**Hand-over after the customer visit: shoulder support vest**

The customer is a specialist maker of supports for working people and sells through dealers. Fitters and assemblers who work overhead for hours come to those dealers with tired shoulders. The customer wants an unpowered shoulder exoskeleton, worn like a backpack, that takes part of the arms' weight and passes it to the hips. Volume is 2,000 a year.

What it must do:
- Push up each upper arm with as much as 28 N. The wearer can turn this down to 15 N or less without tools. With the arms overhead, at least 15 N must remain at the strongest setting.
- Fit wearers of 160 to 190 cm, with hips of 850 to 1,100 mm and upper arms of 280 to 320 mm, worn over a work jacket.
- Leave the arms free from hanging to full reach, and let the wearer stoop by 40 degrees.
- Weigh no more than 2.2 kg.
- Pass between racks and car bodies: the rigid parts lying on the back, from hip to shoulder, may be 60 mm thick.
- Last a million working lifts, in dust and sweat.
- Be safe off the arm. An arm support that slips from the hand must be caught without breaking anything. Once stowed, it must stay put against a 50 N tug.
- Come apart by hand so that everything sewn can be washed. Dealers must be able to replace whatever wears out with ordinary hand tools.

Money: dealers see a shelf price near €1,400, which leaves about €380 for parts and labour.

The customer's shop is a small orthopaedic-aids works with a sewing room. Its tooling budget covers plain open-and-shut moulds without moving side cores, and no progressive dies. Final assembly is two people at benches.

The designer's answer:

## What the arms ask for

The push acts on a cuff about 250 mm from the arm hinge, so 28 N needs 7 N m there. Each hip then carries 28 N plus roughly 7 N of hardware, 35 N in all. Two rarer cases are harder: a cuff that slips away with the spring fully drawn, and a tug on a stowed cuff.

## Where the load goes down

| Option | At the brief's limits | Verdict |
|---|---|---|
| One frame along the spine, arms branching off | One raised arm, 28 N about 200 mm off centre, twists the belt with 5.6 N m | loses |
| One strut per side, on a ball joint at the hip | Each arm's load lands on its own hip; the ball follows lean, stoop and swivel | chosen |

A 16 mm steel ball runs in an acetal socket. Its conical mouth allows 30° every way and 45° forward. The socket hooks over a rail on the belt and locks in six places, about 10 mm apart. With its clip pulled out, it slides off the front for washing.

Hip-to-shoulder length is about 0.29 of stature, so 300 mm of stature needs 87 mm. The strut gives 405 to 505 mm in 25 mm steps. A 15.5 x 9.5 mm bar slides in a 19 x 13 mm tube, and a button pushes a collared pin out of its seat. At the longest step, 68 mm of bar is still in the tube.

## What stores the lift

A rocker lever sits on the strut. The arm rod is on one side of the hinge, and a short tail on the other is pulled down by a cable. The spring's pins stand 199 mm apart when stowed at the strongest setting, and 92 mm apart at full reach.

| Option | At 107 mm of stroke | Verdict |
|---|---|---|
| Gas spring | Rod and cylinder need over 214 mm; 199 is there | loses |
| Rubber cord | More than doubles its length, and creeps while stowed | loses |
| Steel extension spring | 2.4 mm wire, 23 mm outside, 1.51 N/mm, 25 N initial tension | chosen |

- Greatest pull: 25 + 1.51 x 110 = 191 N.
- Wire stress: 8 x 191 x 20.6 x 1.16 / (π x 2.4³) = 841 MPa, or 44 % of the wire's 1,920 MPa.
- Plain hooks would bend at 191 x 10.3 x 32 / (π x 2.4³) = 1,450 MPa. The spring is therefore bought with coned ends holding a swivel fork and eye.

The spring lies beside the strut, because the bar fills the tube. Its pull, 53.5 mm off the axis, bends the tube with 10.2 N m: about 25 MPa.

## Turning the support up and down

Changing the preload looks simpler. With the cable 56 mm out on the tail, however, the weak setting would need only 64 N, or 26 mm of stretch. Raising the arm overhead gives back 40 mm, so the support would vanish where it is wanted.

Instead, an M5 screw moves the cable's point from 28 to 56 mm from the hinge:

| Setting | Peak | Overhead (rod 30° above square) |
|---|---|---|
| 28 mm | 3.1 N m, 12.5 N | 2.5 N m, 9.8 N |
| 56 mm | 6.9 N m, 27.6 N | 4.5 N m, 17.8 N |

The thread locks itself. The price is 35 turns from end to end.

## A hinge that the cable passes through

With the rod 82° below square to the strut, the cable crosses the hinge axis and the support is zero. The lower stop is at 84°, so a lever folded down stays down. A through pin would block the cable. The hinge is therefore two flanged sleeves, one screwed to each ear of the head. Their bushes are 29.5 mm apart, so the cuff's offset of 79 mm puts a couple of 28 x 79 / 29.5 = 75 N on them, besides the spring's pull.

The hinge isn't at the shoulder, so the cuff turns freely on the rod. The rod is 16 x 6 mm aluminium. At its outer screw hole it carries 28 x 192 mm = 5.4 N m, or 22 MPa in bending. The cuff's offset also twists it with 28 x 79 mm = 2.2 N m, about 15 MPa.

## When a cuff slips away

From stowed to full reach, the strongest setting releases 0.755 x (110² - 3²) + 25 x 107 = 11.8 J. Two wedges of cellular polyurethane, 11.9 cm³ together, catch the lever's tail over 18°. At half height they press with 3.1 MPa on 2 x 280 mm², 32 mm from the hinge: about 56 N m. An even rise to that over 18° absorbs only about 9 J, so the foam's stiffening at speed, friction and flexing must take the rest.

An estimated 72 N m then reaches the head's spigot. Its solid root, 15.7 x 9.7 mm, sees 181 MPa at the skin, against about 160 MPa proof stress. Its plastic moment is 96 N m, so it may take a slight set but shouldn't break. More metal would need a larger tube. Just below the spigot the tube itself may see 72,000 / 423 mm³ = 170 MPa, close to the yield of 6063-T6, and more beside the holes for the head's clamping screw.

Beyond those 18° the tail would soon strike the cover, so the bumpers need more area, not depth, to take the whole energy and what the stronger spring asked for below adds. At an even rise that means over 2 x 11.8 J / 0.314 rad = 75 N m, so the lever's tail, the spigot and the tube must be strengthened as well, at some cost in weight. The model that follows shows none of the changes asked for here and in the last table, and it can't be released without them.

For stowing, a hook swings out of the cover over a pin in the rod. Its jaw follows a circle about the hook's pivot, so a tug can't open it.

## Materials and processes

Two thousand vests a year justify single moulds and cutting dies. The cost aim favours pieces that serve both sides: rail, hook, head, lever halves and strut parts. Only covers, cuff shells, rear webbing and pieces shaped to the body are handed.

| Pieces | Material | Process and what it asks |
|---|---|---|
| Hip pads; back, shoulder and cuff pads | spacer fabric; foam | die-cut flat; all but the back pad are then bent to the body |
| Hip panels | coated fabric | laser-cut, with a groove for the seam |
| Back facing, shoulder straps | coated fabric | die-cut |
| Webbing, cord flap | webbing | cut to length, cuff straps punched for their screws; selvedges stay whole |
| Rail; socket, retainer, clip, lock guide, knob, setting rings | PA6; acetal | moulded; guide drilled |
| Ball stud | 42CrMo4 | turned, flats milled |
| Lower strut, arm rod | 6061-T6 | sawn extrusion, milled |
| Strut tube | 6063-T6 | sawn, drilled in a jig |
| Hinge head | A380 | die-cast; all hollows open one way |
| Lever halves, cuff shells, hook, anchor | PA6-GF30 | moulded; bush seats reamed, anchor's pin hole and cuff shells' screw holes drilled |
| Covers, lever cap, button | PC-ABS | moulded, drawn off one core |
| Sleeves, pins, adjuster screw | stainless 303 | turned |
| Slider | brass C360 | turned, cross-tapped |
| Thimbles; cable terminals | acetal; 5052-H32 | turned |
| Lock springs | stainless 304 | coiled |
| Bumpers | cellular polyurethane | die-cut from sheet |

Bought: the lifting springs, load cables, elastic cords, polymer bushes, thrust bearings, buckles, magnetic clasps, cord locks, screws and clips.

## Cables and cords

There is no wiring. The load cable is one length of 2 mm braid, doubled, with its ends spliced round thimbles. It is rated at 3 kN, so 191 N is 6 %. Two elastic cords tie the hinges to the back piece with up to 9 N and set the shoulder width.

## Assembly and service

1. Sew belt and harness.
2. Close each socket round its ball.
3. Build the lever round its screw, slider and cable.
4. Build the strut, pin the spring at its foot and hang the lever.
5. Raise the lever at the strongest setting, where the spring pulls only about 30 N, and pin its fork to the cable.
6. Close the covers, fit hook and cuff, slide the strut onto the belt, loop the harness's front straps round the belt, and thread and knot the cords.

A dealer changes a spring by taking out five screws, all on the wearer's side, and drawing two clipped pins. Each cuff strap is held by an M3 screw, whose nut lies under the cuff's pad, and each back cord by a knot: a rivet or a crimp could only be cut away, not undone.

## Check against the brief

| Target | Verdict |
|---|---|
| 28 N at the cuff | just missed: 27.6 N at the peak, before friction and the lever's own weight. A stronger spring must make up all three; its pull is to be worked out from the weighed lever and the measured friction, and it costs spring life and adds to the 11.8 J |
| 15 N or less, without tools | met with the present spring: 12.5 N, by knob. The stronger one may pull at most 20 % harder, and is to be measured here too |
| 15 N overhead | 17.8 N with the rod 30° above square, before friction and the lever's own weight; to be tested. It is only 65 % of the peak, and falls below 15 N from about 37° and to 3 N at the upper stop. The rod's angle in overhead work must be measured on wearers, and the tail's angle or the spring changed if it is higher |
| Wearers' sizes | strut travel met, 100 mm for 87; its end settings, belt and cuff to be tried on. The cuff takes a 360 mm girth, jacket included |
| Full reach, 40° stoop | to be tried on: the lever has 160° and the ball 45°, but the lever meets its bumpers with the cuff 2 mm short of full reach, so the new ones must leave it that room. A deep stoop presses the belt's soft edge aside |
| 2.2 kg | 1.95 kg planned; to be weighed, as it may come out nearer 2.1, which leaves only 0.1 kg for the stronger spring, bumpers, lever and strut |
| 60 mm thick | met for the parts themselves: 52 mm, from cord eye to setting ring. How far they stand off the back is to be tried on |
| A million working lifts | to be tested. From a hanging arm, with the rod some 36° below square, to overhead, the spring's wire swings between about 740 and 360 MPa at the strongest setting. A million of these aren't shown, and the estimate gives only about 100,000 lifts to full reach. It must be made again for the stronger spring, with its maker's fatigue data. Dust and sweat belong in the test; the ball stud and some of the screws are only blackened and need a rustproof coating |
| Slipped cuff caught | missed by the sums, and to be tested once changed as above; the spigot's root and the tube round the spigot's end are the weak spots |
| 50 N tug when stowed | to be tested; about 17 MPa in the hook, but its pivot is screwed into plastic |
| Comes apart by hand for washing | met: two clips, and the cords let out of their locks; the cuff pads peel off their hook tape. The cuff straps have no seams and stay screwed on |
| Worn parts changed with hand tools | partly missed: springs, cuff pads, cuff straps and back cords are easy, but bumpers are glued. They need a fixing that a dealer can undo and renew, to be worked out with their larger area and proved in the slip test. Bushes are pressed in and load cables closed in the lever, so a dealer's way of changing these has to be settled too |
| €380 | not costed; parts, and the hours of two people at benches, must be priced before release. Served by shared pieces, plain moulds, sawn bar and bought springs |

design.py (build123d, millimetres) builds the pieces and their assembly, and ends with product, the parts list, where each made piece names the folder of its shop programs. Its other words: bodies: what moves as one, the first standing still; joins: how the copies of a body hold; joints: a tree, each at 0 in the pose drawn; holds_by: the pair that keeps a setting, or hand, or load; order: each copy with the way it comes from, and how far; show: about six seconds of the product at work; stands: false if it is held, hung or bolted down; mounted: what a wall, door or bench holds; flexes: a piece that bends as the hinge; slings: cloth or cord fast to two bodies; bends: pressed aside as the other moves; in_place: wound, tied or threaded where it sits; carries: the load of its use; yearly: how many are made in a year; spec: the ratings, loads, sizes and flows of such a product; drives: what moves each axis; tools: tool points with their payload. Part 1 of 3:

FILE: design.py
"""Passive shoulder exoskeleton: a hip belt, two struts on ball joints, and two spring-driven rocker levers with arm cuffs."""

import functools
from math import acos, asin, atan2, cos, degrees, hypot, radians, sin, sqrt, tan

from build123d import *


RIGHT, LEFT = 1, -1

# ---- Pose
STRUT_TILT, STRUT_SWIVEL = 3, 12
STRUT_LEAN = {RIGHT: 11.6, LEFT: 9.7}
LIFT = {RIGHT: 10.5, LEFT: 7.5}  # the arm rod above square to its strut
CUFF_TILT = {RIGHT: -2, LEFT: -4}
SUPPORT = 36  # from the hinge to the cable's pin

# ---- Ranges
LIFT_LOW, LIFT_HIGH = -84, 76  # the cable passes dead centre at -82, so the lever stays on its lower stop while it is hooked; it meets its bumpers with the cuff 2 mm short of full reach
LIFT_OVER = 18  # free beyond that, for the bumpers' stroke
SWIVEL_BACK, SWIVEL_FORWARD = -27, 111  # as far as the wearer's arm goes: the ball has no stop for swivel
BALL_SWING, BALL_STOOP, BALL_SPARE = 30, 45, 2  # from upright: every way, and forward
SUPPORT_MIN, SUPPORT_MAX = 28, 56
TRUNK_BEND = 45
ARM_LOAD = 28  # newtons on a cuff at full support
LENGTH_STEP, LENGTH_STEPS, LENGTH_SET = 25, 5, 1  # 405 to 505 from ball to hinge, for wearers of 160 to 190 cm; it is set one step above the shortest
WIDTH_STEP, WIDTH_STEPS = 4.5, 6  # degrees round the belt, 10 mm each

# ---- Belt: seen from above, a rectangle with round corners; its rear face is y = 0
WEBBING_T, BELT_PAD_T = 1.5, 5
BELT_REAR, BELT_R = 60, 120
BELT_SIDE, BELT_FRONT_R = 35, 85
BELT_DEPTH = BELT_R + BELT_SIDE + BELT_FRONT_R
BELT_FRONT = BELT_REAR + BELT_R - BELT_FRONT_R
BELT_WEBBING_W, BELT_WEBBING_Z = 50, 70
PANEL_START, PANEL_SEAM = 19, 33  # degrees round the rear corner
WEBBING_BUTT = 63  # rear and front webbing each lie 90 mm under the panel, and are box-stitched to it
PAD_START, PAD_CORNER = {RIGHT: 44, LEFT: -17}, 12
PAD_TIP_R, PAD_TIP_ANGLE, PAD_TIP = 65, 36, 14
# Rows: distance round the belt from the spine, lower edge, upper edge
# Ahead of the socket the upper edge dips to the webbing, so that the cover's foot passes over it in a full stoop
PAD_FLANK = [(154, 0, 109), (186, 4, 96), (212, 9, 95), (246, 15, 96), (300, 24, 109), (335, 32, 104)]
PAD_ROWS = {RIGHT: [(40, 31, 112), (70, 27, 113), (98, 20, 112), (126, 8, 110), *PAD_FLANK],
            LEFT: [(-20, 37, 98), (50, 39, 100), (85, 36, 102), (106, 26, 104), (128, 11, 107), *PAD_FLANK]}
PANEL_ROWS = [(95, 38, 98), (112, 27, 100), (131, 14, 102), (158, 4, 103), (190, 8, 95), (220, 13, 94), (254, 19, 95), (290, 26, 104)]
SLIDER_X, SLIDER_BAR, BAR_D = 31, 10, 3
LOOP = WEBBING_T / 2 + BAR_D / 2  # webbing folded round a buckle's bar
NIP_ANGLE, NIP_RUN = 50, 1.6  # a threaded strap's tail dips under a second bar, which nips it on the loaded run
SEWN_TAIL, SLIDER_TAIL = 22, 118
BELT_TAIL, CHEST_TAIL, FRONT_TAIL, CUFF_TAIL = 140, 55, 130, 75  # to pull tight by
SIZE_TICK_FIRST, SIZE_TICK_PITCH, SIZE_TICK_COUNT, SIZE_TICK_L, TAIL_SEAM = 5, 50, 3, 44, 79
MARK_W, MARK_DEPTH = 1.5, 0.3  # of ticks and seams
BELT_BUCKLE_BAR, CHEST_BUCKLE_BAR = 42, 26

# ---- Belt rail and ball socket: radii from the centre of the belt's rear corner, heights from the ball's centre
SOCKET_ANGLE, BALL_R, BALL_Z = 49.5, 148.5, 68
FLANGE_T, FLANGE_H, FLANGE_LEAD = 2.4, 72, 10.5
BAND_R, BAND_T, BAND_H, WEB_T = 126.2, 3, 31.4, 2.8
RAIL_PLAY, RAIL_Z = 0.3, -16
NOTCH_W, NOTCH_DEPTH = 4.8, 6
HOOK_R, HOOK_DEPTH = BELT_R + FLANGE_T + 0.4, 6
MOUTH_D, MOUTH_H, STOOP_ANGLE = 25, 7, 130  # the rim on which the stud's neck stops, and where the wearer's front lies
SOCKET_PLAN = [(-28.5, -16), (7, -20), (16, -12), (16, 12), (7, 20), (-28.5, 16)]
SOCKET_H, SOCKET_TAPER, SOCKET_WALL, RETAINER_T = 36, 1.6, 2.4, 4
SOCKET_SCREWS, SOCKET_SCREW_SEAT = [(-14.2, -11.8), (-14.2, 11.8)], 2.2
CLIP_W, CLIP_T, CLIP_H, CLIP_LEG, CLIP_LEG_AT, CLIP_BARB = 4.4, 2.8, 4.5, 1, 10.5, 0.55

# ---- Strut: the origin is the arm hinge, x points outward, y up the strut, z to the right side's rear
STRUT_L = 430
BALL_D, BALL_PLAY, BALL_WRAP, NECK_D = 16, 0.2, 70, 7
STUD_COLLAR_D, STUD_COLLAR_T, STUD_FLATS, STUD_SHOULDER = 11, 3.5, 9, 18
STUD_THREAD, STUD_THREAD_L, STUD_RELIEF_D, RELIEF_W = 6, 13, 4.6, 2
BAR_W, BAR_T, BAR_CHAMFER, BAR_TOP = 15.5, 9.5, 1, -180
BAR_LEAD = 3  # the taper that leads the bar into its tube
BAR_FOOT, BAR_FOOT_W, BAR_TAPER_L = STUD_SHOULDER - STRUT_L, 12, 18
TICK_FIRST, TICK_L, TICK_W, TICK_DEPTH, GROOVE_Y = -390, 6, 1, 0.3, -356
TUBE_W, TUBE_T, TUBE_WALL, TUBE_R, TUBE_TOP, TUBE_FOOT = 19, 13, 1.5, 0.5, -106, -323
TUBE_SCREW_CLEAR_D, LEAD_IN = 3.4, 0.6

# ---- Length lock
LOCK_Y, LOCK_TRAVEL = -275, 4
LOCK_SHANK_D, LOCK_COLLAR_D, LOCK_SEAT_D, LOCK_SEAT_DEPTH, LOCK_SLOT_W = 4, 7, 7.2, 3, 4.4
LOCK_SEATS = [LOCK_Y + LENGTH_STEP * (k - LENGTH_SET) for k in range(LENGTH_STEPS)]
BUTTON_W, BUTTON_L, BUTTON_R, BUTTON_Z, BUTTON_WALL = 25, 45, 4, 19.1, 2
GUIDE_L, GUIDE_WALL, GUIDE_REAR, GUIDE_FRONT, GUIDE_BRIDGE, GUIDE_GRIP, GUIDE_PLAY = 14, 2, 8.5, -12, 2.5, 0.04, 0.1
LOCK_PIN_TOP, LOCK_KNURL_L = BUTTON_Z - 1.3, 5.3
LOCK_SPRING_WIRE, LOCK_SPRING_D, LOCK_SPRING_COILS, LOCK_SPRING_FREE = 0.6, 9.6, 3, 14
LOCK_SPRING_L = BUTTON_Z - BUTTON_WALL - GUIDE_REAR

# ---- Hinge head
EAR_R, EAR_FOOT = 11, -14
EAR_IN, EAR_OUT, HEAD_HALF, CHANNEL_HALF = 6, 11.5, 10.2, 7.6
CHANNEL_ROWS = [(TUBE_TOP + 5, 5), (-62, CHANNEL_HALF)]  # height, half width: below the tail's reach the flanges thicken toward the spigot
SPIGOT_FOOT, SPIGOT_PLAY, SPIGOT_WALL, SPIGOT_BOSS, SPIGOT_ROOT = -144, 0.3, 3, 10, 12
LUG_SCREW_Y, LUG_THREAD, LUG_CLEAR_D = -139, 4, 4.5  # the screw that draws the spigot's end against the tube's wall
STOP_ANGLE, STOP_R = -39, 17  # the shoulder on which the lever parks
HEAD_NECK = [(-5, -9), (-5, -15), (-3.4, -24), (-3.4, -30), (-8, -56)]
HEAD_RECESS = [(-5, -71), (-5, -92), (-8.5, TUBE_TOP)]  # room for the expander's yoke when the lever is parked
HEAD_OUTER = [(11, TUBE_TOP + 0.3), (16, -62), (16, -49), (14, -16)]
HEAD_BACK_T, GRIP_FIRST, GRIP_PITCH, GRIP_COUNT, GRIP_R, GRIP_DEPTH = 3.6, -20, 4.5, 7, 1.7, 0.9
HINGE_D, HINGE_BORE, HINGE_THREAD, HINGE_SINK_D, HINGE_TIP_D, HINGE_FLANGE_T = 7.96, 5.2, 5, 7.6, 5.8, 2
HINGE_FLANGE_D = 11.5
BUSH_ID, BUSH_OD, BUSH_L, BUSH_FLANGE_D, BUSH_FLANGE_T = 8, 10, 5.5, 15, 1  # ISO 3547 flanged bush in an H7 seat
BUSH_CORE_D, BUSH_FLOAT = 9.6, 0.15
EYE_D, EYE_POCKET_D, EYE_TOP, EYE_RIM_R, EYE_HOLE_D, EYE_HOLE_Z = 14, 10, 28.5, 0.8, 3.5, 24.2

# ---- Upper stop: a wedge of cellular polyurethane in a pocket on each face of the head
BUMPER_U, BUMPER_T, BUMPER_FOOT = (17.5, 47), 10, [(11.5, -48.5), (10, -18)]
POCKET_MOUTH, POCKET_TOP, POCKET_WALL, POCKET_Z = 1.5, -17, 1.8, 10.3

# ---- Park hook: it lies in a recess on the wearer's side of the cover, and is swung out over a pin of the parked arm rod
PARK_AT, PARK_PIN_X, PARK_PIN_D, PARK_PIN_L, PARK_PIN_DEPTH = (17.8, -170), 170, 4, 10, 4.5  # ISO 2338 pin
PARK_T, PARK_HUB_D, PARK_ARM, PARK_JAW, PARK_NOSE, PARK_PLAY = 8, 12, 3.6, 4.5, 13, 0.2
PARK_JAW_ROOM, PARK_JAW_LEAD = 3, 1  # the jaw closes over the pin wherever the lower stop leaves it
PARK_PIN_GRIP = 0.02  # the pin's hole is reamed this much under size
PARK_FLOOR, PARK_FINGER, PARK_PILOT_END = 3.6, 13, 14
PARK_PIVOT_D, PARK_SPIGOT_D, PARK_FLANGE_T = 6.1, 5, 1
PARK_WASHER_BORE, PARK_WASHER_T, PARK_WASHER_GAP, PARK_WASHER_BITE = 6.4, 0.2, 0.8, 0.2

# ---- Lever: the origin is the hinge and x runs along the arm rod; on the tail, u runs out along the screw and v upward
TAIL_ANGLE = 18
CHEEK_IN, CHEEK_T, LEVER_WALL, HUB_R = 12, 2.8, 2.4, 12.5
WINDOW_V, RAIL_V, BEARING_U, BEARING_V = 6.6, -9.5, (65.5, 75.5), -4.4
SHOE_U, SHOE_RIB_U, SHOE_RIB_V, SHOE_T, SHOE_Z = (16.5, 58), 64, -3.4, 3, (10.6, 20.1)  # the rail's flange, which meets the bumper
SHOE_TIE_U = 24.5  # the rail's rib turns up round the slot's inner end, into the window's wall
FAIRLEAD_R = 3.5
REGISTER_AT, REGISTER_POST_D, REGISTER_PEG, REGISTER_SPIGOT, REGISTER_PLAY = (3.5, 32.5), 6, (3, 3), (6.6, 1.1), 0.05  # diameter and length
CAP_WALL, CAP_CHAMFER = 1.8, 1.5
CAP_HALF = CHEEK_IN + CHEEK_T + 0.5 + CAP_WALL
CAP_TAIL_EDGE = [(78, -3.5), (66.8, -3.5), (64.2, 9.6), (27.6, 9.8), (24.3, 0.8), (12, 0.8)]
CAP_ROD_EDGE, CAP_TAIL_CORNER = [(10, 15), (70, 21), (78, 44.5), (-58, 40)], (78, 10.6)
CAP_SCREW_X, CAP_SCREW_Y, CAP_BOSS_Y, TAIL_SCREW_AT = -6.5, 13, 26, (46, 16)
ROD_W, ROD_T, ROD_Y, ROD_ROOT, PIVOT_X, ROD_EDGE = 16, 6, 28, 10, 250, 0.8
ROD_SCREWS, ROD_HOLE_D = (19, 58), 4.2

# ---- Support adjuster
SCREW_D, SCREW_PITCH, SCREW_TIP, JOURNAL_D, JOURNAL_BORE, SCREW_COLLAR_D, SCREW_COLLAR_T = 5, 0.8, 23.5, 4.95, 5.3, 9.5, 1.5
THRUST_D, THRUST_T, THRUST_RACE_T = 10, 4, 1.2  # F5-10M thrust ball bearing
KNOB_D, KNOB_L, KNOB_FLUTES = 15, 13, 12
KNOB_STUB, KNOB_SKIRT_D, KNOB_HUB_D, KNOB_WALL = 7.5, 11, 8, 2.4
SLIDER_D, SLIDER_W, TRUNNION_D, RING_THREAD, RING_THREAD_L = 11, 7, 6, 3, 6.5
TRUNNION_END = SHOE_Z[1] + 0.5
RING_D, RING_T, RING_SEAT = 15.5, 2.8, 1.3

# ---- Cable and expander: distances down the cable from the slider's pin
# The expander is a steel extension spring in line with the cable. Its coned ends hold a swivel fork and a swivel eye, so it has no hooks to break
# The cuff is held while its clasp is opened, and is then folded down past dead centre and hooked
CABLE_D, CABLE_TAIL_D = 2, 3.2
THIMBLE, YOKE_THIMBLE, THIMBLE_W = (6.1, 8.4, 12), (4.1, 6.4, 10), 3.6  # bore, root of the groove and rim
CABLE_EYE_Z = (SLIDER_W + THIMBLE_W) / 2 + 0.1
TERMINAL_TOP, TERMINAL_D, TERMINAL_L, TERMINAL_EDGE = 88, 5, 16, 0.3
YOKE_PIN, YOKE_W, YOKE_GAP, YOKE_NECK = 161, 9.6, 4, 7.5  # the fork in which the expander ends
YOKE_T, YOKE_EYE_D, YOKE_BRIDGE = 6.6, 9, 2.5
COIL_WIRE, COIL_D, COIL_CONE_L, COIL_MOUTH_D = 2.4, 23, 8, 7
COIL_TURNS, COIL_CONE_TURNS = 23, 1.3  # between the cones, and what each cone adds to the active ones
COIL_TO_FORK, COIL_TO_EYE, STEM_D, STEM_HEAD_L = 10.5, 7, 4, 4  # from the coil's ends to the pins, and the stems by which fork and eye hang in it
EXPANDER_FREE = COIL_TO_FORK + COIL_TURNS * COIL_WIRE + 2 * COIL_CONE_L + COIL_TO_EYE
YOKE_PIN_D, PIN_HEAD, PIN_HEAD_T, PIN_CLEAR, PIN_PLAY = 4, 2.5, 0.8, 0.1, 0.3
PIN_GROOVE_D, PIN_GROOVE_W, PIN_END = 3.2, 0.7, 1.2  # for a DIN 6799 clip
ANCHOR_AT, ANCHOR_R, ANCHOR_WALL, ANCHOR_FLOOR, ANCHOR_PLAY = (-53.5, -299), 5.5, 2.5, 3, 0.25
ANCHOR_NOSE, ANCHOR_EYE_W = 10, 4.4  # the arms run side by side for this far from the pin, with the expander's eye between them

# ---- Cover
COVER_OUTLINE = [(21, -50), (-12, -64), (-16, -83), (-69, -99), (-79, -111), (-68, -302), (-64, -310), (-22, -338), (-11, -332), (10, -337), (19, -343), (27, -85), (27, -79)]  # a short land for the gate
COVER_BEVELS = [0, 0, 0, 5, 6, 5, 5, 3, 4, 3, 4, 4, 4]  # of each edge; the first three are the open mouth
# The front half ends higher, clear of the hip pad; its flank is bevelled for the parked cuff, and its mouth is cut back for the lever's tail
FRONT_OUTLINE = [COVER_OUTLINE[0], (-2, -60), (-10, -82), *COVER_OUTLINE[3:5], (-68.4, -295), (-64, -303), (-24, -330), (19.2, -337), *COVER_OUTLINE[-2:]]
FRONT_BEVELS = [*COVER_BEVELS[:7], 4, 8, 8, 5]
COVER_H, FRONT_H, COVER_SIDE_H, COVER_WALL = 18.5, 16, 7, 1.8
FACET_OUTLINE, FACET_SLOPES, FACET_DEPTH = [(-17, -207), (-20, -192), (-110, -96), (-110, -370), (-21, -370)], [11, 20, 0, 0, 8], 4
VENT_FIRST, VENT_PITCH, VENT_L, VENT_ANGLE, VENT_WIDTHS = (-47.5, -212), (0.3, -10.1), 26, -31, (3.6, 3.2, 2.8, 2.4, 1.9, 1.5)
LIP_OUTLINE, LIP_W, LIP_Z = [(-61, -310.5), (-61, -318), (-18, -345.5), (-18, -334.5)], 2.4, (4, 7)  # the rail round the slot at the foot
COVER_SCREWS, COVER_TUBE_SCREW, COVER_RIBS = [(15, -205), (-69, -120), (-32, -288)], (0, -124), (-150, -185, -244)
COVER_NEST, COVER_SEAT, COVER_PILOT_ENDS = 1.5, 2.5, (13, 13, 12.5)
PILOT_D, BOSS_D, TAPPING_CLEAR_D, TAPPING_HEAD_D = 2.4, 6.2, 3.2, 6.2  # for thread-forming screws of 2.9

# ---- Cuff: x runs along the arm; angles go round the arm from the pivot, downward
SHELL_R, SHELL_T, SPINE_H, SPINE_HALF = 61, 3, 4, 15  # an arm of 360 mm round squeezes the pad by 2.3 of its 6 mm
SHELL_MIDDLE, SHELL_RIM = 35, 3
SHELL_ROWS = [(-55, -22, 21), (-30, -29, 28), (0, -37, 41), (42, -45, 58), (68, -46, 63), (125, -46, 63)]  # angle, shoulder edge, elbow edge
SLOT_W, SLOT_FIRST, SLOT_PITCH, SLOT_COUNT, SLOT_START, SLOT_RIM = 1.9, 0, 8, 8, 21, 5
SHELL_NOTCH = (70, 88)
PIVOT_SEAT, PIVOT_BOSS_D, PIVOT_FLOAT = 64.3, 14.6, 0.1  # the boss takes two of the hinge's flanged bushes
PIVOT_FLANGE_T, PIVOT_WASHER_T, PIVOT_THREAD, PIVOT_BORE, PIVOT_SINK_D = 2, 1.2, 4, 4.2, 9
PIVOT_PAD = PIVOT_SEAT + 2 * (BUSH_L - BUSH_FLANGE_T + PIVOT_FLOAT)
CLASP_ANGLE, CLASP_X = -32, 0
CUFF_STRAP_W, CUFF_STRAP_FROM, CUFF_STRAP_LEAVES, CUFF_SCREW_ANGLE = 25, 96, 122, 113
CLASP_BAR_ANGLE, CLASP_BAR_R = 19.5, 72.5  # the bar round which the strap is pulled tight
CUFF_PAD_T, CUFF_SCREW_HOLE = 6, 3.4
CUFF_PAD_ROWS = [(-61, -19, 28), (-30, -28, 39), (0, -36, 52), (42, -43, 69), (80, -44, 73), (131, -37, 66)]

# ---- Harness
BACK_Y, BACK_PAD_T, SHOULDER_PAD_T = 34, 5, 5
BACK_OUTLINE = dict(neck=525, hem=453, flank=[(61, 551), (104, 523), (104, 464), (46, 466)])
FACING_OUTLINE = dict(neck=514, hem=458, flank=[(61, 544), (100, 512), (100, 473), (68, 473), (58, 480), (40, 470)])
BACK_LINK_Z, FLAP_L, FLAP_W = 489, 116, 25
# Each back cord runs across the back, round a pulley and back to its lock, 220 mm and more: it stretches by 40 % at the most, and then pulls with 9 N
BACK_CORD_D, BACK_CORD_X, BACK_CORD_Z, BACK_CORD_BEND = 2.5, 48, 2.5, 3.5
CORD_LOCK, CORD_PULLEY_D, CORD_KNOT = (16, 6, 8), 10.5, (7, 8)
STRAP_X, STRAP_W, SHOULDER_PAD_W = 83, 25, 57
STRAP_ROOT, STRAP_RISE, SHOULDER_R = 522, 44, 85
STRAP_FOOT, STRAP_LAP = 476, 38  # the strap's end dips through a window of the back pad, and is box-stitched to the facing
SHOULDER_TURN, CHEST_R, SHOULDER_PAD_END, LADDER_Z = 145, 150, 375, 340
HOLE_FIRST, HOLE_PITCH, HOLE_COUNT, HOLE_D, HOLE_L = 52, 13.3, 14, 5, 7
CHEST_STRAP_Z, CHEST_STRAP_W, BELT_LOOP_LAP = 440, 20, 38


# ---------------------------------------------------------------- Geometry helpers

BOTTOM = (Align.CENTER, Align.CENTER, Align.MIN)


def polar(radius, angle):
    return radius * cos(radians(angle)), radius * sin(radians(angle))


def on_tail(u, v):
    """A point of the lever's tail, in the lever's coordinates."""
    (ux, uy), (vx, vy) = polar(u, 180 - TAIL_ANGLE), polar(v, 90 - TAIL_ANGLE)
    return ux + vx, uy + vy


def between(rows, at, column):
    """A column of rows, read off at a value of their first column."""
    a, b = next(((a, b) for a, b in zip(rows, rows[1:]) if at <= b[0]), rows[-2:])
    return a[column] + (b[column] - a[column]) * (at - a[0]) / (b[0] - a[0])


def inset(points, by):
    """An anticlockwise polygon with its edges moved inward, all alike or each by its own distance."""
    by = by if isinstance(by, list) else [by] * len(points)
    lines = []
    for (x0, y0), (x1, y1), d in zip(points, points[1:] + points[:1], by):
        length = hypot(x1 - x0, y1 - y0)
        nx, ny = (y0 - y1) / length, (x1 - x0) / length
        lines.append((nx, ny, nx * x0 + ny * y0 + d))
    return [((c * e - b * f) / (a * e - b * d), (a * f - c * d) / (a * e - b * d)) for (a, b, c), (d, e, f) in zip(lines[-1:] + lines, lines)]


def oblong(x0, x1, y0, y1):
    return [(x0, y0), (x1, y0), (x1, y1), (x0, y1)]


def drafted(*levels, plane=Plane.XY):
    """A solid with flat, sloping sides through polygons, given as (height, points)."""
    return Solid.make_loft([Wire.make_polygon([plane.from_local_coords((x, y, z)) for x, y in points]) for z, points in levels], ruled=True)


def peg(at, d, z0, z1, draft=0.6, plane=Plane.XY):
    """A boss or core pin: d across at z0, and narrower by its draft toward z1."""
    seat = Plane(plane.from_local_coords((*at, z0)), z_dir=plane.z_dir * (1 if z1 > z0 else -1))
    length = abs(z1 - z0)
    return Solid.make_cone(d / 2, d / 2 - length * tan(radians(draft)), length, seat) if draft else Solid.make_cylinder(d / 2, length, seat)


def turned(profile, angle=360):
    """A solid of revolution about z through (radius, z) points."""
    return Solid.revolve(Face(Wire.make_polygon([(r, 0, z) for r, z in profile])), angle, Axis.Z)


def stepped(d, start, end, edge=0.4):
    """One diameter of a turned profile, with a chamfer where it starts."""
    return [(d / 2 - edge, start), (d / 2, start + (edge if end > start else -edge)), (d / 2, end)] if edge else [(d / 2, start), (d / 2, end)]


def step_length(step):
    return step[0] * radians(abs(step[1])) if isinstance(step, tuple) else step


def band_length(steps):
    return sum(map(step_length, steps))


def along(steps, s):
    """The place at distance s on a band's middle. A step is a straight length, or (radius, angle) of a bend toward +z."""
    place = Location()
    for step in steps:
        run = min(s, step_length(step))
        if isinstance(step, tuple):
            turn, way = run / step[0], 1 if step[1] > 0 else -1
            place *= Pos(step[0] * sin(turn), 0, way * step[0] * (1 - cos(turn))) * Rot(0, -way * degrees(turn), 0)
        else:
            place *= Pos(run, 0, 0)
        s -= run
    return place


def blank(length, width, corner=0):
    """The flat shape of a strap, from x = 0."""
    with BuildSketch() as flat:
        Rectangle(length, width, align=(Align.MIN, Align.CENTER))
        if corner:
            fillet(flat.vertices(), corner)
    return flat.sketch


def pad_blank(rows, start, length, corner=0):
    """The flat shape of a pad whose two edges flow through rows (distance, one edge, other edge)."""
    with BuildSketch() as flat:
        with BuildLine():
            one, other = (Spline(*[(row[0] - start, row[k]) for row in rows]) for k in (1, 2))
            Line(one @ 0, other @ 0)
            Line(one @ 1, other @ 1)
        make_face()
        Rectangle(length, 400, align=(Align.MIN, Align.CENTER), mode=Mode.INTERSECT)
        if corner:
            fillet(flat.vertices(), corner)
    return flat.sketch


def band(steps, thick, flat):
    """A flat shape, bent along steps."""
    face, size, s = flat.face(), flat.bounding_box(), 0
    with BuildPart() as bent:
        for step in steps:
            start, length = along(steps, s), step_length(step)
            if isinstance(step, tuple):
                spots = [s + length * k / 16 for k in range(17)]
                spans = [(face & Edge.make_line((x, -300), (x, 300))).bounding_box() for x in (min(max(x, 1e-4), size.max.X - 1e-4) for x in spots)]
                edges = [[span.min.Y for span in spans], [span.max.Y for span in spans]]
                even = all(max(edge) - min(edge) < 1e-3 for edge in edges)
                low, high = (edges[0][0], edges[1][0]) if even else (size.min.Y - 2, size.max.Y + 2)
                section = Face(Wire.make_polygon([(start * Pos(0, y, z)).position for y, z in oblong(low, high, -thick / 2, thick / 2)]))
                way = 1 if step[1] > 0 else -1
                bend = Solid.revolve(section, abs(step[1]), Axis((0, 0, way * step[0]), (0, -way, 0)).located(start))
                for edge, outward in zip(edges, (-300, 300)) if not even else ():
                    rails = [Edge.make_spline([(along(steps, x) * Pos(0, y, z)).position for x, y in zip(spots, edge)]) for z in (-thick, thick)]
                    bend = bend.cut(Solid.extrude(Face.make_surface_from_curves(*rails), (0, outward, 0)))
                add(bend)
            else:
                stretch = face & Face(Wire.make_polygon(oblong(s, s + length, -300, 300)))
                add(start * Pos(-s, 0, -thick / 2) * Solid.extrude(stretch.faces()[0], (0, 0, thick)))
            s += length
    return bent.part


def strap(steps, width):
    return band(steps, WEBBING_T, blank(band_length(steps), width))


NIP_L = 2 * LOOP * sin(radians(NIP_ANGLE)) + NIP_RUN * cos(radians(NIP_ANGLE))
TAIL_LIFT = 2 * LOOP * cos(radians(NIP_ANGLE)) - NIP_RUN * sin(radians(NIP_ANGLE))  # of a tail over its loaded run
NIP_BAR = NIP_RUN + NIP_L  # from the bar that a strap wraps to the one that nips it, at the least


def dip(way):
    """The steps by which a strap goes one bar's diameter aside."""
    return [(LOOP, way * NIP_ANGLE), NIP_RUN, (LOOP, -way * NIP_ANGLE)]


def through_bars(way, apart=NIP_BAR):
    """The steps of a strap round a buckle's bar, and back under the next one."""
    return [(LOOP, way * 180), apart - NIP_L, *dip(way)]


def marked(part, steps, marks):
    """A band with grooves (distance, span, face) pressed across it."""
    with BuildPart() as pressed:
        add(part)
        for s, span, face in marks:
            with Locations(along(steps, s) * Pos(0, sum(span) / 2, face * WEBBING_T / 2)):
                Box(MARK_W, span[1] - span[0], 2 * MARK_DEPTH, mode=Mode.SUBTRACT)
    return pressed.part


# ---------------------------------------------------------------- Where the links stand

FLIP = Rot(0, 180, 0)


class Side:

    def __init__(self, hand):
        self.hand, self.name = hand, "right" if hand == RIGHT else "left"
        self.corner = Pos(hand * BELT_REAR, BELT_R, BALL_Z) * Rot(0, 0, hand * SOCKET_ANGLE - 90)
        self.socket = self.corner * Pos(BALL_R, 0, 0)
        self.rail = self.corner * Pos(0, 0, RAIL_Z) * Rot(0 if hand == RIGHT else 180, 0, 0)
        upright = Rot(STRUT_TILT, 0, 0) * Rot(0, -hand * STRUT_LEAN[hand], 0) * Rot(0, 0, 90 + hand * (STRUT_SWIVEL - 90))
        self.stud = Pos(self.socket.position) * upright
        self.strut = self.stud * Rot(90, 0, 0) * Pos(0, STRUT_L, 0)
        self.rear = self.strut if hand == RIGHT else self.strut * FLIP  # z points away from the wearer
        self.lock = self.rear * Pos(0, LOCK_Y, 0)
        self.lever = self.strut * Rot(0, 0, LIFT[hand])
        self.tail = self.lever * Rot(0, 0, 180 - TAIL_ANGLE)
        self.screw = self.tail * Rot(0, 90, 0)
        self.slider = self.tail * Pos(SUPPORT, 0, 0)
        x, y = polar(SUPPORT, 180 - TAIL_ANGLE + LIFT[hand])
        reach = Vector(x, y) - Vector(ANCHOR_AT)
        self.cable_angle = degrees(atan2(reach.Y, reach.X)) - 90
        self.cable = self.strut * Pos(x, y, 0) * Rot(0, 0, self.cable_angle)
        self.yoke = self.cable * Pos(0, -YOKE_PIN, 0)
        self.anchor = self.strut * Pos(*ANCHOR_AT, 0)
        self.expander_length = reach.length - YOKE_PIN
        self.rod = self.lever * Pos(PIVOT_X, ROD_Y, 0) * Rot(0 if hand == RIGHT else 180, 0, 0)
        self.cuff = self.lever * Pos(PIVOT_X, ROD_Y, -hand * CUFF_OFFSET) * Rot(0, 0, CUFF_TILT[hand])
        self.shell = self.cuff * Rot(hand * SHELL_MIDDLE, 0, 0)
        self.park = self.strut * Pos(*PARK_AT, 0) * (FLIP if hand == RIGHT else Location())  # z points toward the wearer
        self.hook = self.strut * Pos(*PARK_AT, -hand * (PARK_FLOOR + PARK_T / 2)) * Rot(0, 0, 90)
        self.pulley = Pos(-hand * BACK_CORD_X, BACK_Y - WEBBING_T - CORD_LOCK[2] / 2, BACK_LINK_Z - hand * (BACK_CORD_Z + BACK_CORD_BEND)) * Rot(0, 90 - 90 * hand, 0)
        self.back_cord_from = (self.pulley * Pos(0, 0, BACK_CORD_BEND)).position
        self.cord_loop = self.strut * Pos(-(EYE_D + EYE_POCKET_D) / 4, 0, -hand * EYE_BRIDGE) * Rot(90, 0, 0)
        self.back_cord_to = (self.cord_loop * Pos(-CORD_LOOP_R, 0, 0)).position
        self.back_cord = Plane(self.back_cord_from, z_dir=self.back_cord_to - self.back_cord_from).location

    def on_cuff(self, angle, radius, x=0):
        """A frame on the cuff: x along the arm, z pointing away from it."""
        return self.cuff * Rot(90 + self.hand * (angle - 90), 0, 0) * Pos(x, 0, radius)

    def round_cuff(self, angle, radius):
        """The frame in which a band starts round the arm, its width along the arm."""
        return self.on_cuff(angle, radius) * Rot(0, 0, -90 * self.hand)

    def round_belt(self, angle, radius, z=0):
        """The frame in which a band starts forward round the belt's rear corner, its width upright."""
        return Pos(self.hand * BELT_REAR, BELT_R, z) * Rot(0, 0, self.hand * angle) * Pos(0, -radius, 0) * Rot(0, 0, 90 - 90 * self.hand) * Rot(90, 0, 0)


HINGE_END = CHEEK_IN + BUSH_L + BUSH_FLOAT
EYE_BRIDGE, CORD_LOOP_R = (EYE_HOLE_Z + EYE_HOLE_D / 2 + EYE_TOP) / 2, BACK_CORD_D / 2 + 1.7
CUFF_OFFSET = ROD_T / 2 + PIVOT_WASHER_T + PIVOT_FLOAT + BUSH_FLANGE_T + PIVOT_PAD
SIDES = right, left = Side(RIGHT), Side(LEFT)


# ---------------------------------------------------------------- Belt

PANEL_R, WEBBING_R, PAD_R = BELT_R - WEBBING_T / 2, BELT_R - 1.5 * WEBBING_T, BELT_R - 2 * WEBBING_T - BELT_PAD_T / 2
FRONT_R, FRONT_Y = WEBBING_R - BELT_R + BELT_FRONT_R, WEBBING_R - BELT_R + BELT_DEPTH
PANEL_STEPS = {hand: [(PANEL_R, hand * (PANEL_START - 90)), BELT_SIDE] for hand in (RIGHT, LEFT)}
PAD_STEPS = {hand: [BELT_REAR - PAD_START[hand], (PAD_R, -hand * 90), BELT_SIDE, (PAD_TIP_R, -hand * PAD_TIP_ANGLE), PAD_TIP] for hand in (RIGHT, LEFT)}


def tail_steps(length, straight, radius, way=-1):
    """A tail that lies back on its strap, first straight and then round its bend."""
    return [straight, (radius + TAIL_LIFT, way * degrees((length - straight) / (radius + TAIL_LIFT)))]


# The girth is set at the back, and pulled tight at both sides of the front buckle: about 750 to 1250 mm
REAR_WEBBING_STEPS = {RIGHT: [(WEBBING_R, WEBBING_BUTT), BELT_REAR - SLIDER_X - SLIDER_BAR, (LOOP, -180), SEWN_TAIL - 4],
                      LEFT: [(WEBBING_R, WEBBING_BUTT), BELT_REAR + SLIDER_X, *through_bars(-1, SLIDER_BAR), *tail_steps(SLIDER_TAIL, BELT_REAR + SLIDER_X - SLIDER_BAR, WEBBING_R)]}
FRONT_WEBBING_STEPS = [(WEBBING_R, 90 - WEBBING_BUTT), BELT_SIDE, (FRONT_R, 90), BELT_FRONT - BELT_BUCKLE_BAR, *through_bars(-1),
                       *tail_steps(BELT_TAIL, BELT_FRONT - BELT_BUCKLE_BAR - NIP_BAR, FRONT_R)]
TAIL_MARKS = [(band_length(REAR_WEBBING_STEPS[LEFT]) - SLIDER_TAIL + s, (-SIZE_TICK_L / 2, SIZE_TICK_L / 2), 1)
              for s in (*(SIZE_TICK_FIRST + k * SIZE_TICK_PITCH for k in range(SIZE_TICK_COUNT)), TAIL_SEAM)]
SEAM_SPAN = [between(PANEL_ROWS, BELT_REAR + PANEL_R * radians(PANEL_SEAM), column) + margin for column, margin in ((1, 3), (2, -3))]
PANEL_SEAMS = {hand: [(PANEL_R * radians(PANEL_SEAM - PANEL_START), SEAM_SPAN, hand)] for hand in (RIGHT, LEFT)}


def hip_pad_blank(hand):
    return pad_blank(PAD_ROWS[hand], PAD_START[hand], band_length(PAD_STEPS[hand]), PAD_CORNER)


def hip_panel_blank(hand):
    return pad_blank(PANEL_ROWS, BELT_REAR + PANEL_R * radians(PANEL_START), band_length(PANEL_STEPS[hand]))


def make_hip_pad_right():
    return band(PAD_STEPS[RIGHT], BELT_PAD_T, hip_pad_blank(RIGHT))


def make_hip_pad_left():
    return band(PAD_STEPS[LEFT], BELT_PAD_T, hip_pad_blank(LEFT))


def make_hip_panel_right():
    return marked(band(PANEL_STEPS[RIGHT], WEBBING_T, hip_panel_blank(RIGHT)), PANEL_STEPS[RIGHT], PANEL_SEAMS[RIGHT])


def make_hip_panel_left():
    return marked(band(PANEL_STEPS[LEFT], WEBBING_T, hip_panel_blank(LEFT)), PANEL_STEPS[LEFT], PANEL_SEAMS[LEFT])


def make_rear_webbing_right():
    return strap(REAR_WEBBING_STEPS[RIGHT], BELT_WEBBING_W)


def make_rear_webbing_left():
    return marked(strap(REAR_WEBBING_STEPS[LEFT], BELT_WEBBING_W), REAR_WEBBING_STEPS[LEFT], TAIL_MARKS)


def make_front_webbing():
    return strap(FRONT_WEBBING_STEPS, BELT_WEBBING_W)


def ladder_lock(width):
    """A three-bar slider: one strap is sewn round the bar at +x, the other wraps the middle bar and is nipped by the third."""
    with BuildPart() as lock:
        with BuildSketch(Plane.XY.offset(TAIL_LIFT / 4)):
            RectangleRounded(2 * SLIDER_BAR + 6, width + 9, 3)
            Rectangle(2 * SLIDER_BAR + 6, width + 1.5, mode=Mode.SUBTRACT)
        extrude(amount=3, both=True)
        with Locations((-SLIDER_BAR, 0, TAIL_LIFT), (0, 0, 0), (SLIDER_BAR, 0, 0)):
            Cylinder(BAR_D / 2, width + 3, rotation=(90, 0, 0))
    return lock.part


def buckle_half(width, bar, housing):
    """One half of a side-release buckle, adjustable at both ends, whose webbing wraps the bars at +-bar."""
    half, thick, mouth, end = width / 2 + 5, 3.5 + width / 25, -0.5 * bar, 1 if housing else -1
    with BuildPart() as buckle:
        with BuildSketch():
            RectangleRounded(2 * (bar + NIP_BAR) + 6, 2 * half, 4)
            with Locations((end * (bar + NIP_BAR), 0)):
                Rectangle(2 * NIP_BAR + 11, width + 1.5, mode=Mode.SUBTRACT)
            with Locations((mouth, 0)):
                Rectangle(4 * bar, 2 * half, align=(Align.MIN, Align.CENTER), mode=Mode.INTERSECT if housing else Mode.SUBTRACT)
            if housing:
                with Locations((0.2 * bar, half + 0.2 * bar), (0.2 * bar, -half - 0.2 * bar)):
                    Circle(0.4 * bar, mode=Mode.SUBTRACT)
        extrude(amount=thick, both=True)
        with Locations((end * bar, 0, 0), (end * (bar + NIP_BAR), 0, TAIL_LIFT)):
            Cylinder(BAR_D / 2, width + 3, rotation=(90, 0, 0))
        with Locations((mouth, 0)):
            if housing:
                Box(1.1 * bar, 2 * half - 4, 2 * thick - 3, align=(Align.MIN, Align.CENTER, Align.CENTER), mode=Mode.SUBTRACT)
            else:
                with Locations((0, 0), (0, half - 4), (0, 4 - half)):
                    Box(bar, 4, 2 * thick - 3, align=(Align.MIN, Align.CENTER, Align.CENTER))
    return buckle.part


# ---------------------------------------------------------------- Rail and ball socket

RAIL_TRAVEL = WIDTH_STEP * (WIDTH_STEPS - 1)
HOOK_ANGLE = degrees(asin(16.25 / HOOK_R))
RAIL_ENDS = (-HOOK_ANGLE, RAIL_TRAVEL + HOOK_ANGLE)
CLIP_X = BAND_R + BAND_T / 2 - BALL_R


def round_corner(profile):
    """A ring about the belt's corner through (radius, z) points, in the socket's coordinates."""
    return Pos(-BALL_R, 0, 0) * Rot(0, 0, -20) * turned(profile, 40)


def rail_wedge(start, end, height, draft):
    """The part of the rail between two angles, with draft toward top and bottom."""
    fan = [polar(100, start), polar(170, start), polar(170, end), polar(100, end)]
    slim = inset(fan, height * tan(radians(draft)))
    return drafted((-height, slim), (0, fan), (height, slim))


def make_belt_rail():
    """Sewn to the hip panel by its flange. The socket hooks over its band; with its clip out it slides off at the front, and the belt can be washed. It turns over for the left side."""
    def both_ways(r0, r1, height):
        lean = height * tan(radians(0.55))
        return Rot(0, 0, -30) * turned([(r0, 0), (r0 + lean, -height), (r1 - lean, -height), (r1, 0), (r1 - lean, height), (r0 + lean, height)], 80)

    start, end = RAIL_ENDS
    stop = degrees(LEVER_WALL / BAND_R)
    with BuildPart() as rail:
        add(both_ways(BELT_R, BELT_R + FLANGE_T, FLANGE_H / 2) & rail_wedge(-FLANGE_LEAD, end + 3, FLANGE_H / 2, 2))
        add(both_ways(BAND_R, BAND_R + BAND_T, BAND_H / 2) & rail_wedge(start - stop, end, BAND_H / 2, 0.6))
        add(both_ways(BELT_R + 1, BAND_R + 1, WEB_T / 2) & rail_wedge(start - stop / 2, end - stop / 2, WEB_T / 2, 0.6))
        add(both_ways(BELT_R + 1, BAND_R + 1, BAND_H / 2) & rail_wedge(start - stop, start, BAND_H / 2, 0.6))
        notch = oblong(BAND_R - 1, BAND_R + BAND_T + 1, -NOTCH_W / 2, NOTCH_W / 2)
        notches = [drafted((way * (BAND_H / 2 - NOTCH_DEPTH), notch), (way * (BAND_H / 2 + 1), inset(notch, -0.1))) for way in (1, -1)]
        add([Rot(0, 0, k * WIDTH_STEP) * cutter for k in range(-1, WIDTH_STEPS + 1) for cutter in notches], mode=Mode.SUBTRACT)
    return rail.part


def socket_blank():
    flanks = [SOCKET_TAPER] * 5 + [0]
    return drafted((-SOCKET_H, inset(SOCKET_PLAN, flanks)), (0, SOCKET_PLAN)) - round_corner([(100, -SOCKET_H), (HOOK_R + 0.4, -SOCKET_H), (HOOK_R, 0), (100, 0)])


def rail_passage():
    """The room that the rail's band, its web and the retainer's hook take in the socket."""
    floor, wall, lip = RAIL_Z - BAND_H / 2 - RAIL_PLAY, BAND_R + BAND_T + RAIL_PLAY, BAND_R - RAIL_PLAY
    return round_corner([(110, floor + HOOK_DEPTH), (lip - 0.1, floor + HOOK_DEPTH), (lip, floor), (wall, floor), (wall + 0.3, 1), (110, 1)])


def make_ball_socket():
    """The seat of the ball, cored from below, with a hook under the rail."""
    wall = BAND_R + BAND_T + RAIL_PLAY + SOCKET_WALL
    mouth = inset(SOCKET_PLAN, [SOCKET_TAPER + 1.6] * 5 + [0])
    with BuildPart() as core:
        add(drafted((-SOCKET_H, mouth), (-SOCKET_WALL, inset(mouth, 0.35))))
        add(round_corner([(100, -SOCKET_H), (wall - 0.3, -SOCKET_H), (wall + 0.3, 0), (100, 0)]), mode=Mode.SUBTRACT)
        add(peg((0, 0), BALL_D + 2 * 2, 0, -BALL_D / 2 - 2.4, 18), mode=Mode.SUBTRACT)
        Sphere(BALL_D / 2 + 2.2, rotation=(0, 0, 180), mode=Mode.SUBTRACT)
        add([peg(at, BOSS_D + 0.2, 0, -13) for at in SOCKET_SCREWS], mode=Mode.SUBTRACT)
    with BuildPart() as socket:
        add(socket_blank())
        add([rail_passage(), core.part], mode=Mode.SUBTRACT)
        Sphere((BALL_D + BALL_PLAY) / 2, mode=Mode.SUBTRACT)
        add([peg(at, PILOT_D, 0, -11.5) for at in SOCKET_SCREWS], mode=Mode.SUBTRACT)
    return socket.part


def make_ball_retainer():
    """Shuts the ball in and hangs on the rail. Its conical mouth is the stop for tilt and lean, and opens further forward, on either hip, for stooping."""
    cone, reach = radians(BALL_SWING + BALL_SPARE), 3 * MOUTH_H
    mouth = NECK_D / 2 / cos(cone)
    with BuildPart() as retainer:
        add(drafted((0, SOCKET_PLAN), (RETAINER_T - 1.2, inset(SOCKET_PLAN, 0.1)), (RETAINER_T, inset(SOCKET_PLAN, 1.3))))
        add(peg((0, 0), MOUTH_D, RETAINER_T, MOUTH_H, 30))
        add(drafted((-HOOK_DEPTH, inset(SOCKET_PLAN, 0.15)), (0, SOCKET_PLAN)) & round_corner([(110, -HOOK_DEPTH), (BAND_R - RAIL_PLAY - 0.1, -HOOK_DEPTH), (BAND_R - RAIL_PLAY, 0), (110, 0)]))
        add(round_corner([(100, -HOOK_DEPTH), (HOOK_R + 0.1, -HOOK_DEPTH), (HOOK_R, 0), (HOOK_R + 0.1, RETAINER_T), (100, RETAINER_T)]), mode=Mode.SUBTRACT)
        Sphere((BALL_D + BALL_PLAY) / 2, mode=Mode.SUBTRACT)
        with Locations(Location(), *[Rot(0, 0, way * STOOP_ANGLE) * Rot(0, BALL_STOOP - BALL_SWING + BALL_SPARE, 0) for way in (1, -1)]):
            Cone(mouth, mouth + reach * tan(cone), reach, align=BOTTOM, mode=Mode.SUBTRACT)
        for at in SOCKET_SCREWS:
            add([peg(at, TAPPING_CLEAR_D, 0, RETAINER_T, 0), peg(at, TAPPING_HEAD_D, SOCKET_SCREW_SEAT, RETAINER_T, 0)], mode=Mode.SUBTRACT)
        leg = (CLIP_LEG_AT - 2 * CLIP_LEG, CLIP_LEG_AT + 0.1)
        for span in ((-CLIP_W / 2 - 0.1, CLIP_W / 2 + 0.1), leg, (-leg[1], -leg[0])):
            slot = oblong(CLIP_X - CLIP_T / 2 - 0.1, CLIP_X + CLIP_T / 2 + 0.1, *span)
            add(drafted((0, slot), (RETAINER_T, inset(slot, -0.06))), mode=Mode.SUBTRACT)
    return retainer.part

def make_socket_clip():
    """Its solid tongue locks in a notch of the rail; two legs snap under the retainer and bear no load. y = 0 is the retainer's underside."""
    side, tip, top, outer, inner = CLIP_W / 2, 0.6 - NOTCH_DEPTH, RETAINER_T + CLIP_H, CLIP_LEG_AT, CLIP_LEG_AT - CLIP_LEG
    bar = top - 2
    tongue = [(0, tip), (side - 0.5, tip), (side, tip + 1), (side, RETAINER_T), (side + 2, RETAINER_T), (side + 4, bar)]
    leg = [(inner, bar), (inner, -3.5), (outer - 0.2, -3.5), (outer + CLIP_BARB, -1.1), (outer + CLIP_BARB, -0.55), (outer, -0.2), (outer, bar)]
    half = [*tongue, *leg, (outer + 2, bar), (outer + 2, top - 0.6), (outer + 1.4, top), (0, top)]
    with BuildPart() as clip:
        with BuildSketch(Plane.XY.offset(-CLIP_T / 2)):
            Polygon(*half, align=None)
            mirror(about=Plane.YZ)
        extrude(amount=CLIP_T, dir=(0, 0, 1))
    return clip.part


# ---------------------------------------------------------------- Strut and length lock

STUD_COLLAR, STUD_TIP = STUD_SHOULDER - STUD_COLLAR_T, STUD_SHOULDER + STUD_THREAD_L
STUD_SHANK = [(STUD_THREAD / 2 - 0.7, STUD_TIP), (STUD_THREAD / 2, STUD_TIP - 0.7), (STUD_THREAD / 2, STUD_SHOULDER), (STUD_COLLAR_D / 2, STUD_SHOULDER), (STUD_COLLAR_D / 2, STUD_COLLAR)]


def make_ball_stud():
    """A 16 mm ball on an M6 shank; the origin is the ball's centre."""
    with BuildPart() as stud:
        Sphere(BALL_D / 2, arc_size1=-BALL_WRAP, align=None)
        add(turned([(0, 0), (0, STUD_TIP), *STUD_SHANK, (NECK_D / 2, STUD_COLLAR), (NECK_D / 2, 0)]))
        add(turned(oblong(STUD_RELIEF_D / 2, STUD_THREAD, STUD_SHOULDER, STUD_SHOULDER + RELIEF_W)), mode=Mode.SUBTRACT)
        with Locations((0, STUD_FLATS / 2 + 2, STUD_COLLAR), (0, -STUD_FLATS / 2 - 2, STUD_COLLAR)):
            Box(STUD_COLLAR_D, 4, STUD_COLLAR_T, align=BOTTOM, mode=Mode.SUBTRACT)
    return stud.part


BAR_SECTION = [(x * (BAR_W / 2 - dx), z * (BAR_T / 2 - dz)) for x, z in ((1, 1), (-1, 1), (-1, -1), (1, -1)) for dx, dz in ((0, BAR_CHAMFER), (BAR_CHAMFER, 0))[::x * z]]
# Height and length of the ticks. Each step bares one more; those that cross the slot are longer
BAR_TICKS = [*((y, TICK_L + LOCK_SLOT_W * (y > LOCK_SEATS[0])) for y in (TICK_FIRST + k * LENGTH_STEP for k in range(LENGTH_STEPS + 1))), (GROOVE_Y, TICK_L + 2)]
BAR_HOLE = [(STUD_THREAD, STUD_THREAD_L + 2), (5, STUD_THREAD_L + 5)]  # tapped and drilled: diameter, depth


def make_lower_strut():
    with BuildPart() as bar:
        with BuildSketch(Plane.XZ.offset(-BAR_TOP)):
            Polygon(*BAR_SECTION, align=None)
        extrude(amount=BAR_TOP - BAR_FOOT)
        with BuildSketch():
            Polygon((BAR_FOOT_W / 2, BAR_FOOT), (BAR_W, BAR_FOOT), (BAR_W / 2, BAR_FOOT + BAR_TAPER_L), align=None)
            Polygon((BAR_W / 2 - BAR_CHAMFER, BAR_TOP), (BAR_W / 2, BAR_TOP - BAR_LEAD), (BAR_W, BAR_TOP), align=None)
            mirror(about=Plane.YZ)
            with Locations((0, (LOCK_SEATS[0] + LOCK_SEATS[-1]) / 2)):
                SlotCenterToCenter(LOCK_SEATS[-1] - LOCK_SEATS[0], LOCK_SLOT_W, rotation=90)
        extrude(amount=BAR_T, both=True, mode=Mode.SUBTRACT)
        chamfer([edge for edge in bar.edges().group_by(Axis.Y)[-1] if abs(edge.center().Z) > BAR_T / 2 - 0.01], LEAD_IN)
        with Locations(*[(0, y, -BAR_T / 2) for y in LOCK_SEATS]):
            Cylinder(LOCK_SEAT_D / 2, LOCK_SEAT_DEPTH, align=BOTTOM, mode=Mode.SUBTRACT)
        with BuildSketch(Plane.XY.offset(BAR_T / 2)):
            for y, length in BAR_TICKS:
                with Locations((0, y)):
                    SlotCenterToCenter(length, TICK_W)
        extrude(amount=-TICK_DEPTH, mode=Mode.SUBTRACT)
        add([peg((0, 0), d, BAR_FOOT, BAR_FOOT + depth, 0, Plane.ZX) for d, depth in BAR_HOLE], mode=Mode.SUBTRACT)
        add(peg((0, 0), STUD_THREAD + LEAD_IN, BAR_FOOT, BAR_FOOT + 1, 45, Plane.ZX), mode=Mode.SUBTRACT)
    return bar.part


# Holes of the strut tube: height, diameter, and the walls that they pierce. The lock pin touches only its guide
TUBE_HOLES = [(COVER_TUBE_SCREW[1], TUBE_SCREW_CLEAR_D, (1, -1)), (LOCK_Y, LOCK_SHANK_D + 0.4, (1,)), (LOCK_Y, LOCK_COLLAR_D + 0.4, (-1,))]


def make_strut_tube():
    with BuildPart() as tube:
        with BuildSketch(Plane.XZ.offset(-TUBE_TOP)):
            RectangleRounded(TUBE_W, TUBE_T, TUBE_R)
            Rectangle(TUBE_W - 2 * TUBE_WALL, TUBE_T - 2 * TUBE_WALL, mode=Mode.SUBTRACT)
        extrude(amount=TUBE_TOP - TUBE_FOOT)
        add([peg((0, y), d, 0, wall * TUBE_T, 0) for y, d, walls in TUBE_HOLES for wall in walls], mode=Mode.SUBTRACT)
        add(peg((LUG_SCREW_Y, 0), LUG_CLEAR_D, -TUBE_W, TUBE_W, 0, Plane.YZ), mode=Mode.SUBTRACT)
    return tube.part


LOCK_SHOULDER = LOCK_SEAT_DEPTH - BAR_T / 2
LOCK_PIN_FOOT = GUIDE_FRONT + 0.1
LOCK_PIN_PROFILE = [*stepped(LOCK_SHANK_D, LOCK_PIN_TOP, LOCK_SHOULDER), *stepped(LOCK_COLLAR_D, LOCK_SHOULDER, LOCK_PIN_FOOT)]


def make_lock_pin():
    """Its collar sits in a seat of the lower strut; pressed in, only its shank is in the slot."""
    with BuildPart() as pin:
        add(turned([(0, LOCK_PIN_FOOT), (0, LOCK_PIN_TOP), *LOCK_PIN_PROFILE]))
    return pin.part


GUIDE_HOLES = [(LOCK_SHANK_D + GUIDE_PLAY, GUIDE_REAR), (LOCK_COLLAR_D + GUIDE_PLAY, GUIDE_FRONT)]


def lock_guide_moulding():
    x, z, ledge = TUBE_W / 2, TUBE_T / 2, TUBE_W / 2 - GUIDE_WALL
    side = [(GUIDE_FRONT, x), (GUIDE_FRONT + GUIDE_WALL, x + GUIDE_WALL), (GUIDE_REAR, x + GUIDE_WALL)]
    seat = [(GUIDE_FRONT + GUIDE_BRIDGE, ledge), (-z, ledge), (-z, x), (z, x)]
    outside, inside = ([(a, -b) for a, b in half] + half[::-1] for half in (side, seat))
    with BuildPart() as guide:
        for end in (GUIDE_L / 2, -GUIDE_L / 2):
            add(drafted((0, outside), (end, inset(outside, 0.07)), plane=Plane.ZX))
            add(drafted((0, inset(inside, GUIDE_GRIP)), (0.9 * end, inset(inside, GUIDE_GRIP - 0.07)), (end, inset(inside, -0.4)), plane=Plane.ZX), mode=Mode.SUBTRACT)
    return guide.part


def make_lock_guide():
    """Pressed on the tube, it bears the lock pin at two places 20 mm apart, so that the button doesn't cock when it is pressed at one end."""
    with BuildPart() as guide:
        add(lock_guide_moulding())
        add([peg((0, 0), d, 0, z, 0) for d, z in GUIDE_HOLES], mode=Mode.SUBTRACT)
    return guide.part


def make_lock_button():
    skirt, under = GUIDE_REAR + LOCK_TRAVEL, BUTTON_Z - BUTTON_WALL
    with BuildPart() as button:
        with BuildSketch(Plane.XY.offset(skirt)):
            RectangleRounded(BUTTON_W, BUTTON_L, BUTTON_R)
        extrude(amount=BUTTON_Z - skirt, taper=1)
        chamfer(button.edges().group_by(Axis.Z)[-1], 0.6)
        with BuildSketch(Plane.XY.offset(skirt)):
            RectangleRounded(BUTTON_W - 3, BUTTON_L - 3, BUTTON_R - 1.5)
        extrude(amount=under - skirt, taper=1, mode=Mode.SUBTRACT)
        add(peg((0, 0), 7.6, under, LOCK_PIN_TOP - LOCK_KNURL_L, 1))
        add([peg((0, 0), LOCK_SHANK_D - 0.04, skirt, LOCK_PIN_TOP, 0), peg((0, 0), LOCK_SHANK_D + LEAD_IN, skirt, skirt + 1, 45)], mode=Mode.SUBTRACT)
    return button.part


def make_lock_spring():
    with BuildPart() as spring:
        Cylinder(LOCK_SPRING_D / 2, LOCK_SPRING_L, align=BOTTOM)
        Cylinder(LOCK_SPRING_D / 2 - LOCK_SPRING_WIRE, LOCK_SPRING_L, align=BOTTOM, mode=Mode.SUBTRACT)
    return spring.part


# ---------------------------------------------------------------- Hinge head

SPIGOT_X, SPIGOT_Z = (size / 2 - TUBE_WALL - SPIGOT_PLAY / 2 for size in (TUBE_W, TUBE_T))
HEAD_INNER = [*HEAD_NECK, *HEAD_RECESS]
# At full lift the tail's shoes lie flat on the bumpers
BUMPER_FACE = [tuple(Vector(on_tail(u, RAIL_V)).rotate(Axis.Z, LIFT_HIGH))[:2] for u in BUMPER_U]
BUMPER_OUTLINE = [*BUMPER_FACE, (-BUMPER_T, BUMPER_FOOT[0][1]), *BUMPER_FOOT]
POCKET_FOOT, POCKET_HALF = BUMPER_FOOT[0][1] - POCKET_WALL, POCKET_Z + BUMPER_T + POCKET_WALL + 0.3
LUG_HOLE = [(LUG_THREAD, 11), (3.3, 2 * SPIGOT_X + 1)]  # tapped and drilled: diameter, depth


def head_section(body, ear, taper):
    """The head, or its channel, seen from the spine: the half widths up its body and at its ears."""
    half = [*body, (EAR_FOOT - taper, body[-1][1]), (EAR_FOOT, ear), (15, ear)]
    return [(y, -z) for y, z in half] + half[::-1]


def head_pockets():
    """The channel into which tail and cable swing, the hollow of the spigot, and the cored lead of its screw hole; all open toward the spine."""
    floor = [(x - HEAD_BACK_T, y) for x, y in HEAD_OUTER]
    section = head_section(CHANNEL_ROWS, EAR_IN, 4)
    channel = drafted((-14, inset(section, -0.2)), (14, inset(section, 0.55)), plane=Plane.YZ)
    depth = [(-20, floor[0][1]), *floor, (floor[-1][0], -6), (STOP_R, -6), (STOP_R, 20), (-20, 20)]
    hollow = oblong(SPIGOT_FOOT + SPIGOT_BOSS, TUBE_TOP - SPIGOT_ROOT, SPIGOT_WALL - SPIGOT_Z, SPIGOT_Z - SPIGOT_WALL)
    return [channel & drafted((-10, depth), (10, depth)),
            drafted((-SPIGOT_X - 4, inset(hollow, -0.2)), (SPIGOT_X - 4.5, inset(hollow, 0.2)), plane=Plane.YZ),
            peg((LUG_SCREW_Y, 0), 3.1, -SPIGOT_X - 1, 1, 1.5, Plane.YZ)]


def bumper_room():
    """The inside of both bumpers' pockets, open toward the spine and upward."""
    section = oblong(BUMPER_FOOT[0][1], POCKET_TOP, -POCKET_Z - BUMPER_T, POCKET_Z + BUMPER_T)
    floor = [(-20, POCKET_FOOT), *((between([(y, x) for x, y in BUMPER_FOOT], y, 1), y) for y in (POCKET_FOOT, 0)), (-20, 0)]
    return drafted((-14, inset(section, [-0.6, 0, -0.6, -0.6])), (BUMPER_FOOT[0][0] + 1, section), plane=Plane.YZ) & drafted((-30, floor), (30, floor))


def head_width():
    """The head's body and ears, the lands on which the bumpers lie, and the walls of their pockets."""
    section = head_section([(TUBE_TOP - 5, HEAD_HALF)], EAR_OUT, EAR_OUT - HEAD_HALF)
    land, box = (oblong(POCKET_FOOT, POCKET_TOP, -half, half) for half in (POCKET_Z, POCKET_HALF))
    with BuildPart() as width:
        add(drafted((POCKET_MOUTH, box), (17, inset(box, 0.3)), plane=Plane.YZ))
        add(bumper_room(), mode=Mode.SUBTRACT)
        add(drafted((-8, inset(land, [0.1, 0.4, 0.1, 0.4])), (BUMPER_FOOT[0][0] + 1, inset(land, [-0.08, 0.4, -0.08, 0.4])), plane=Plane.YZ))
        add(drafted((-14, inset(section, -0.03)), (17, inset(section, 0.27)), plane=Plane.YZ))
    return width.part
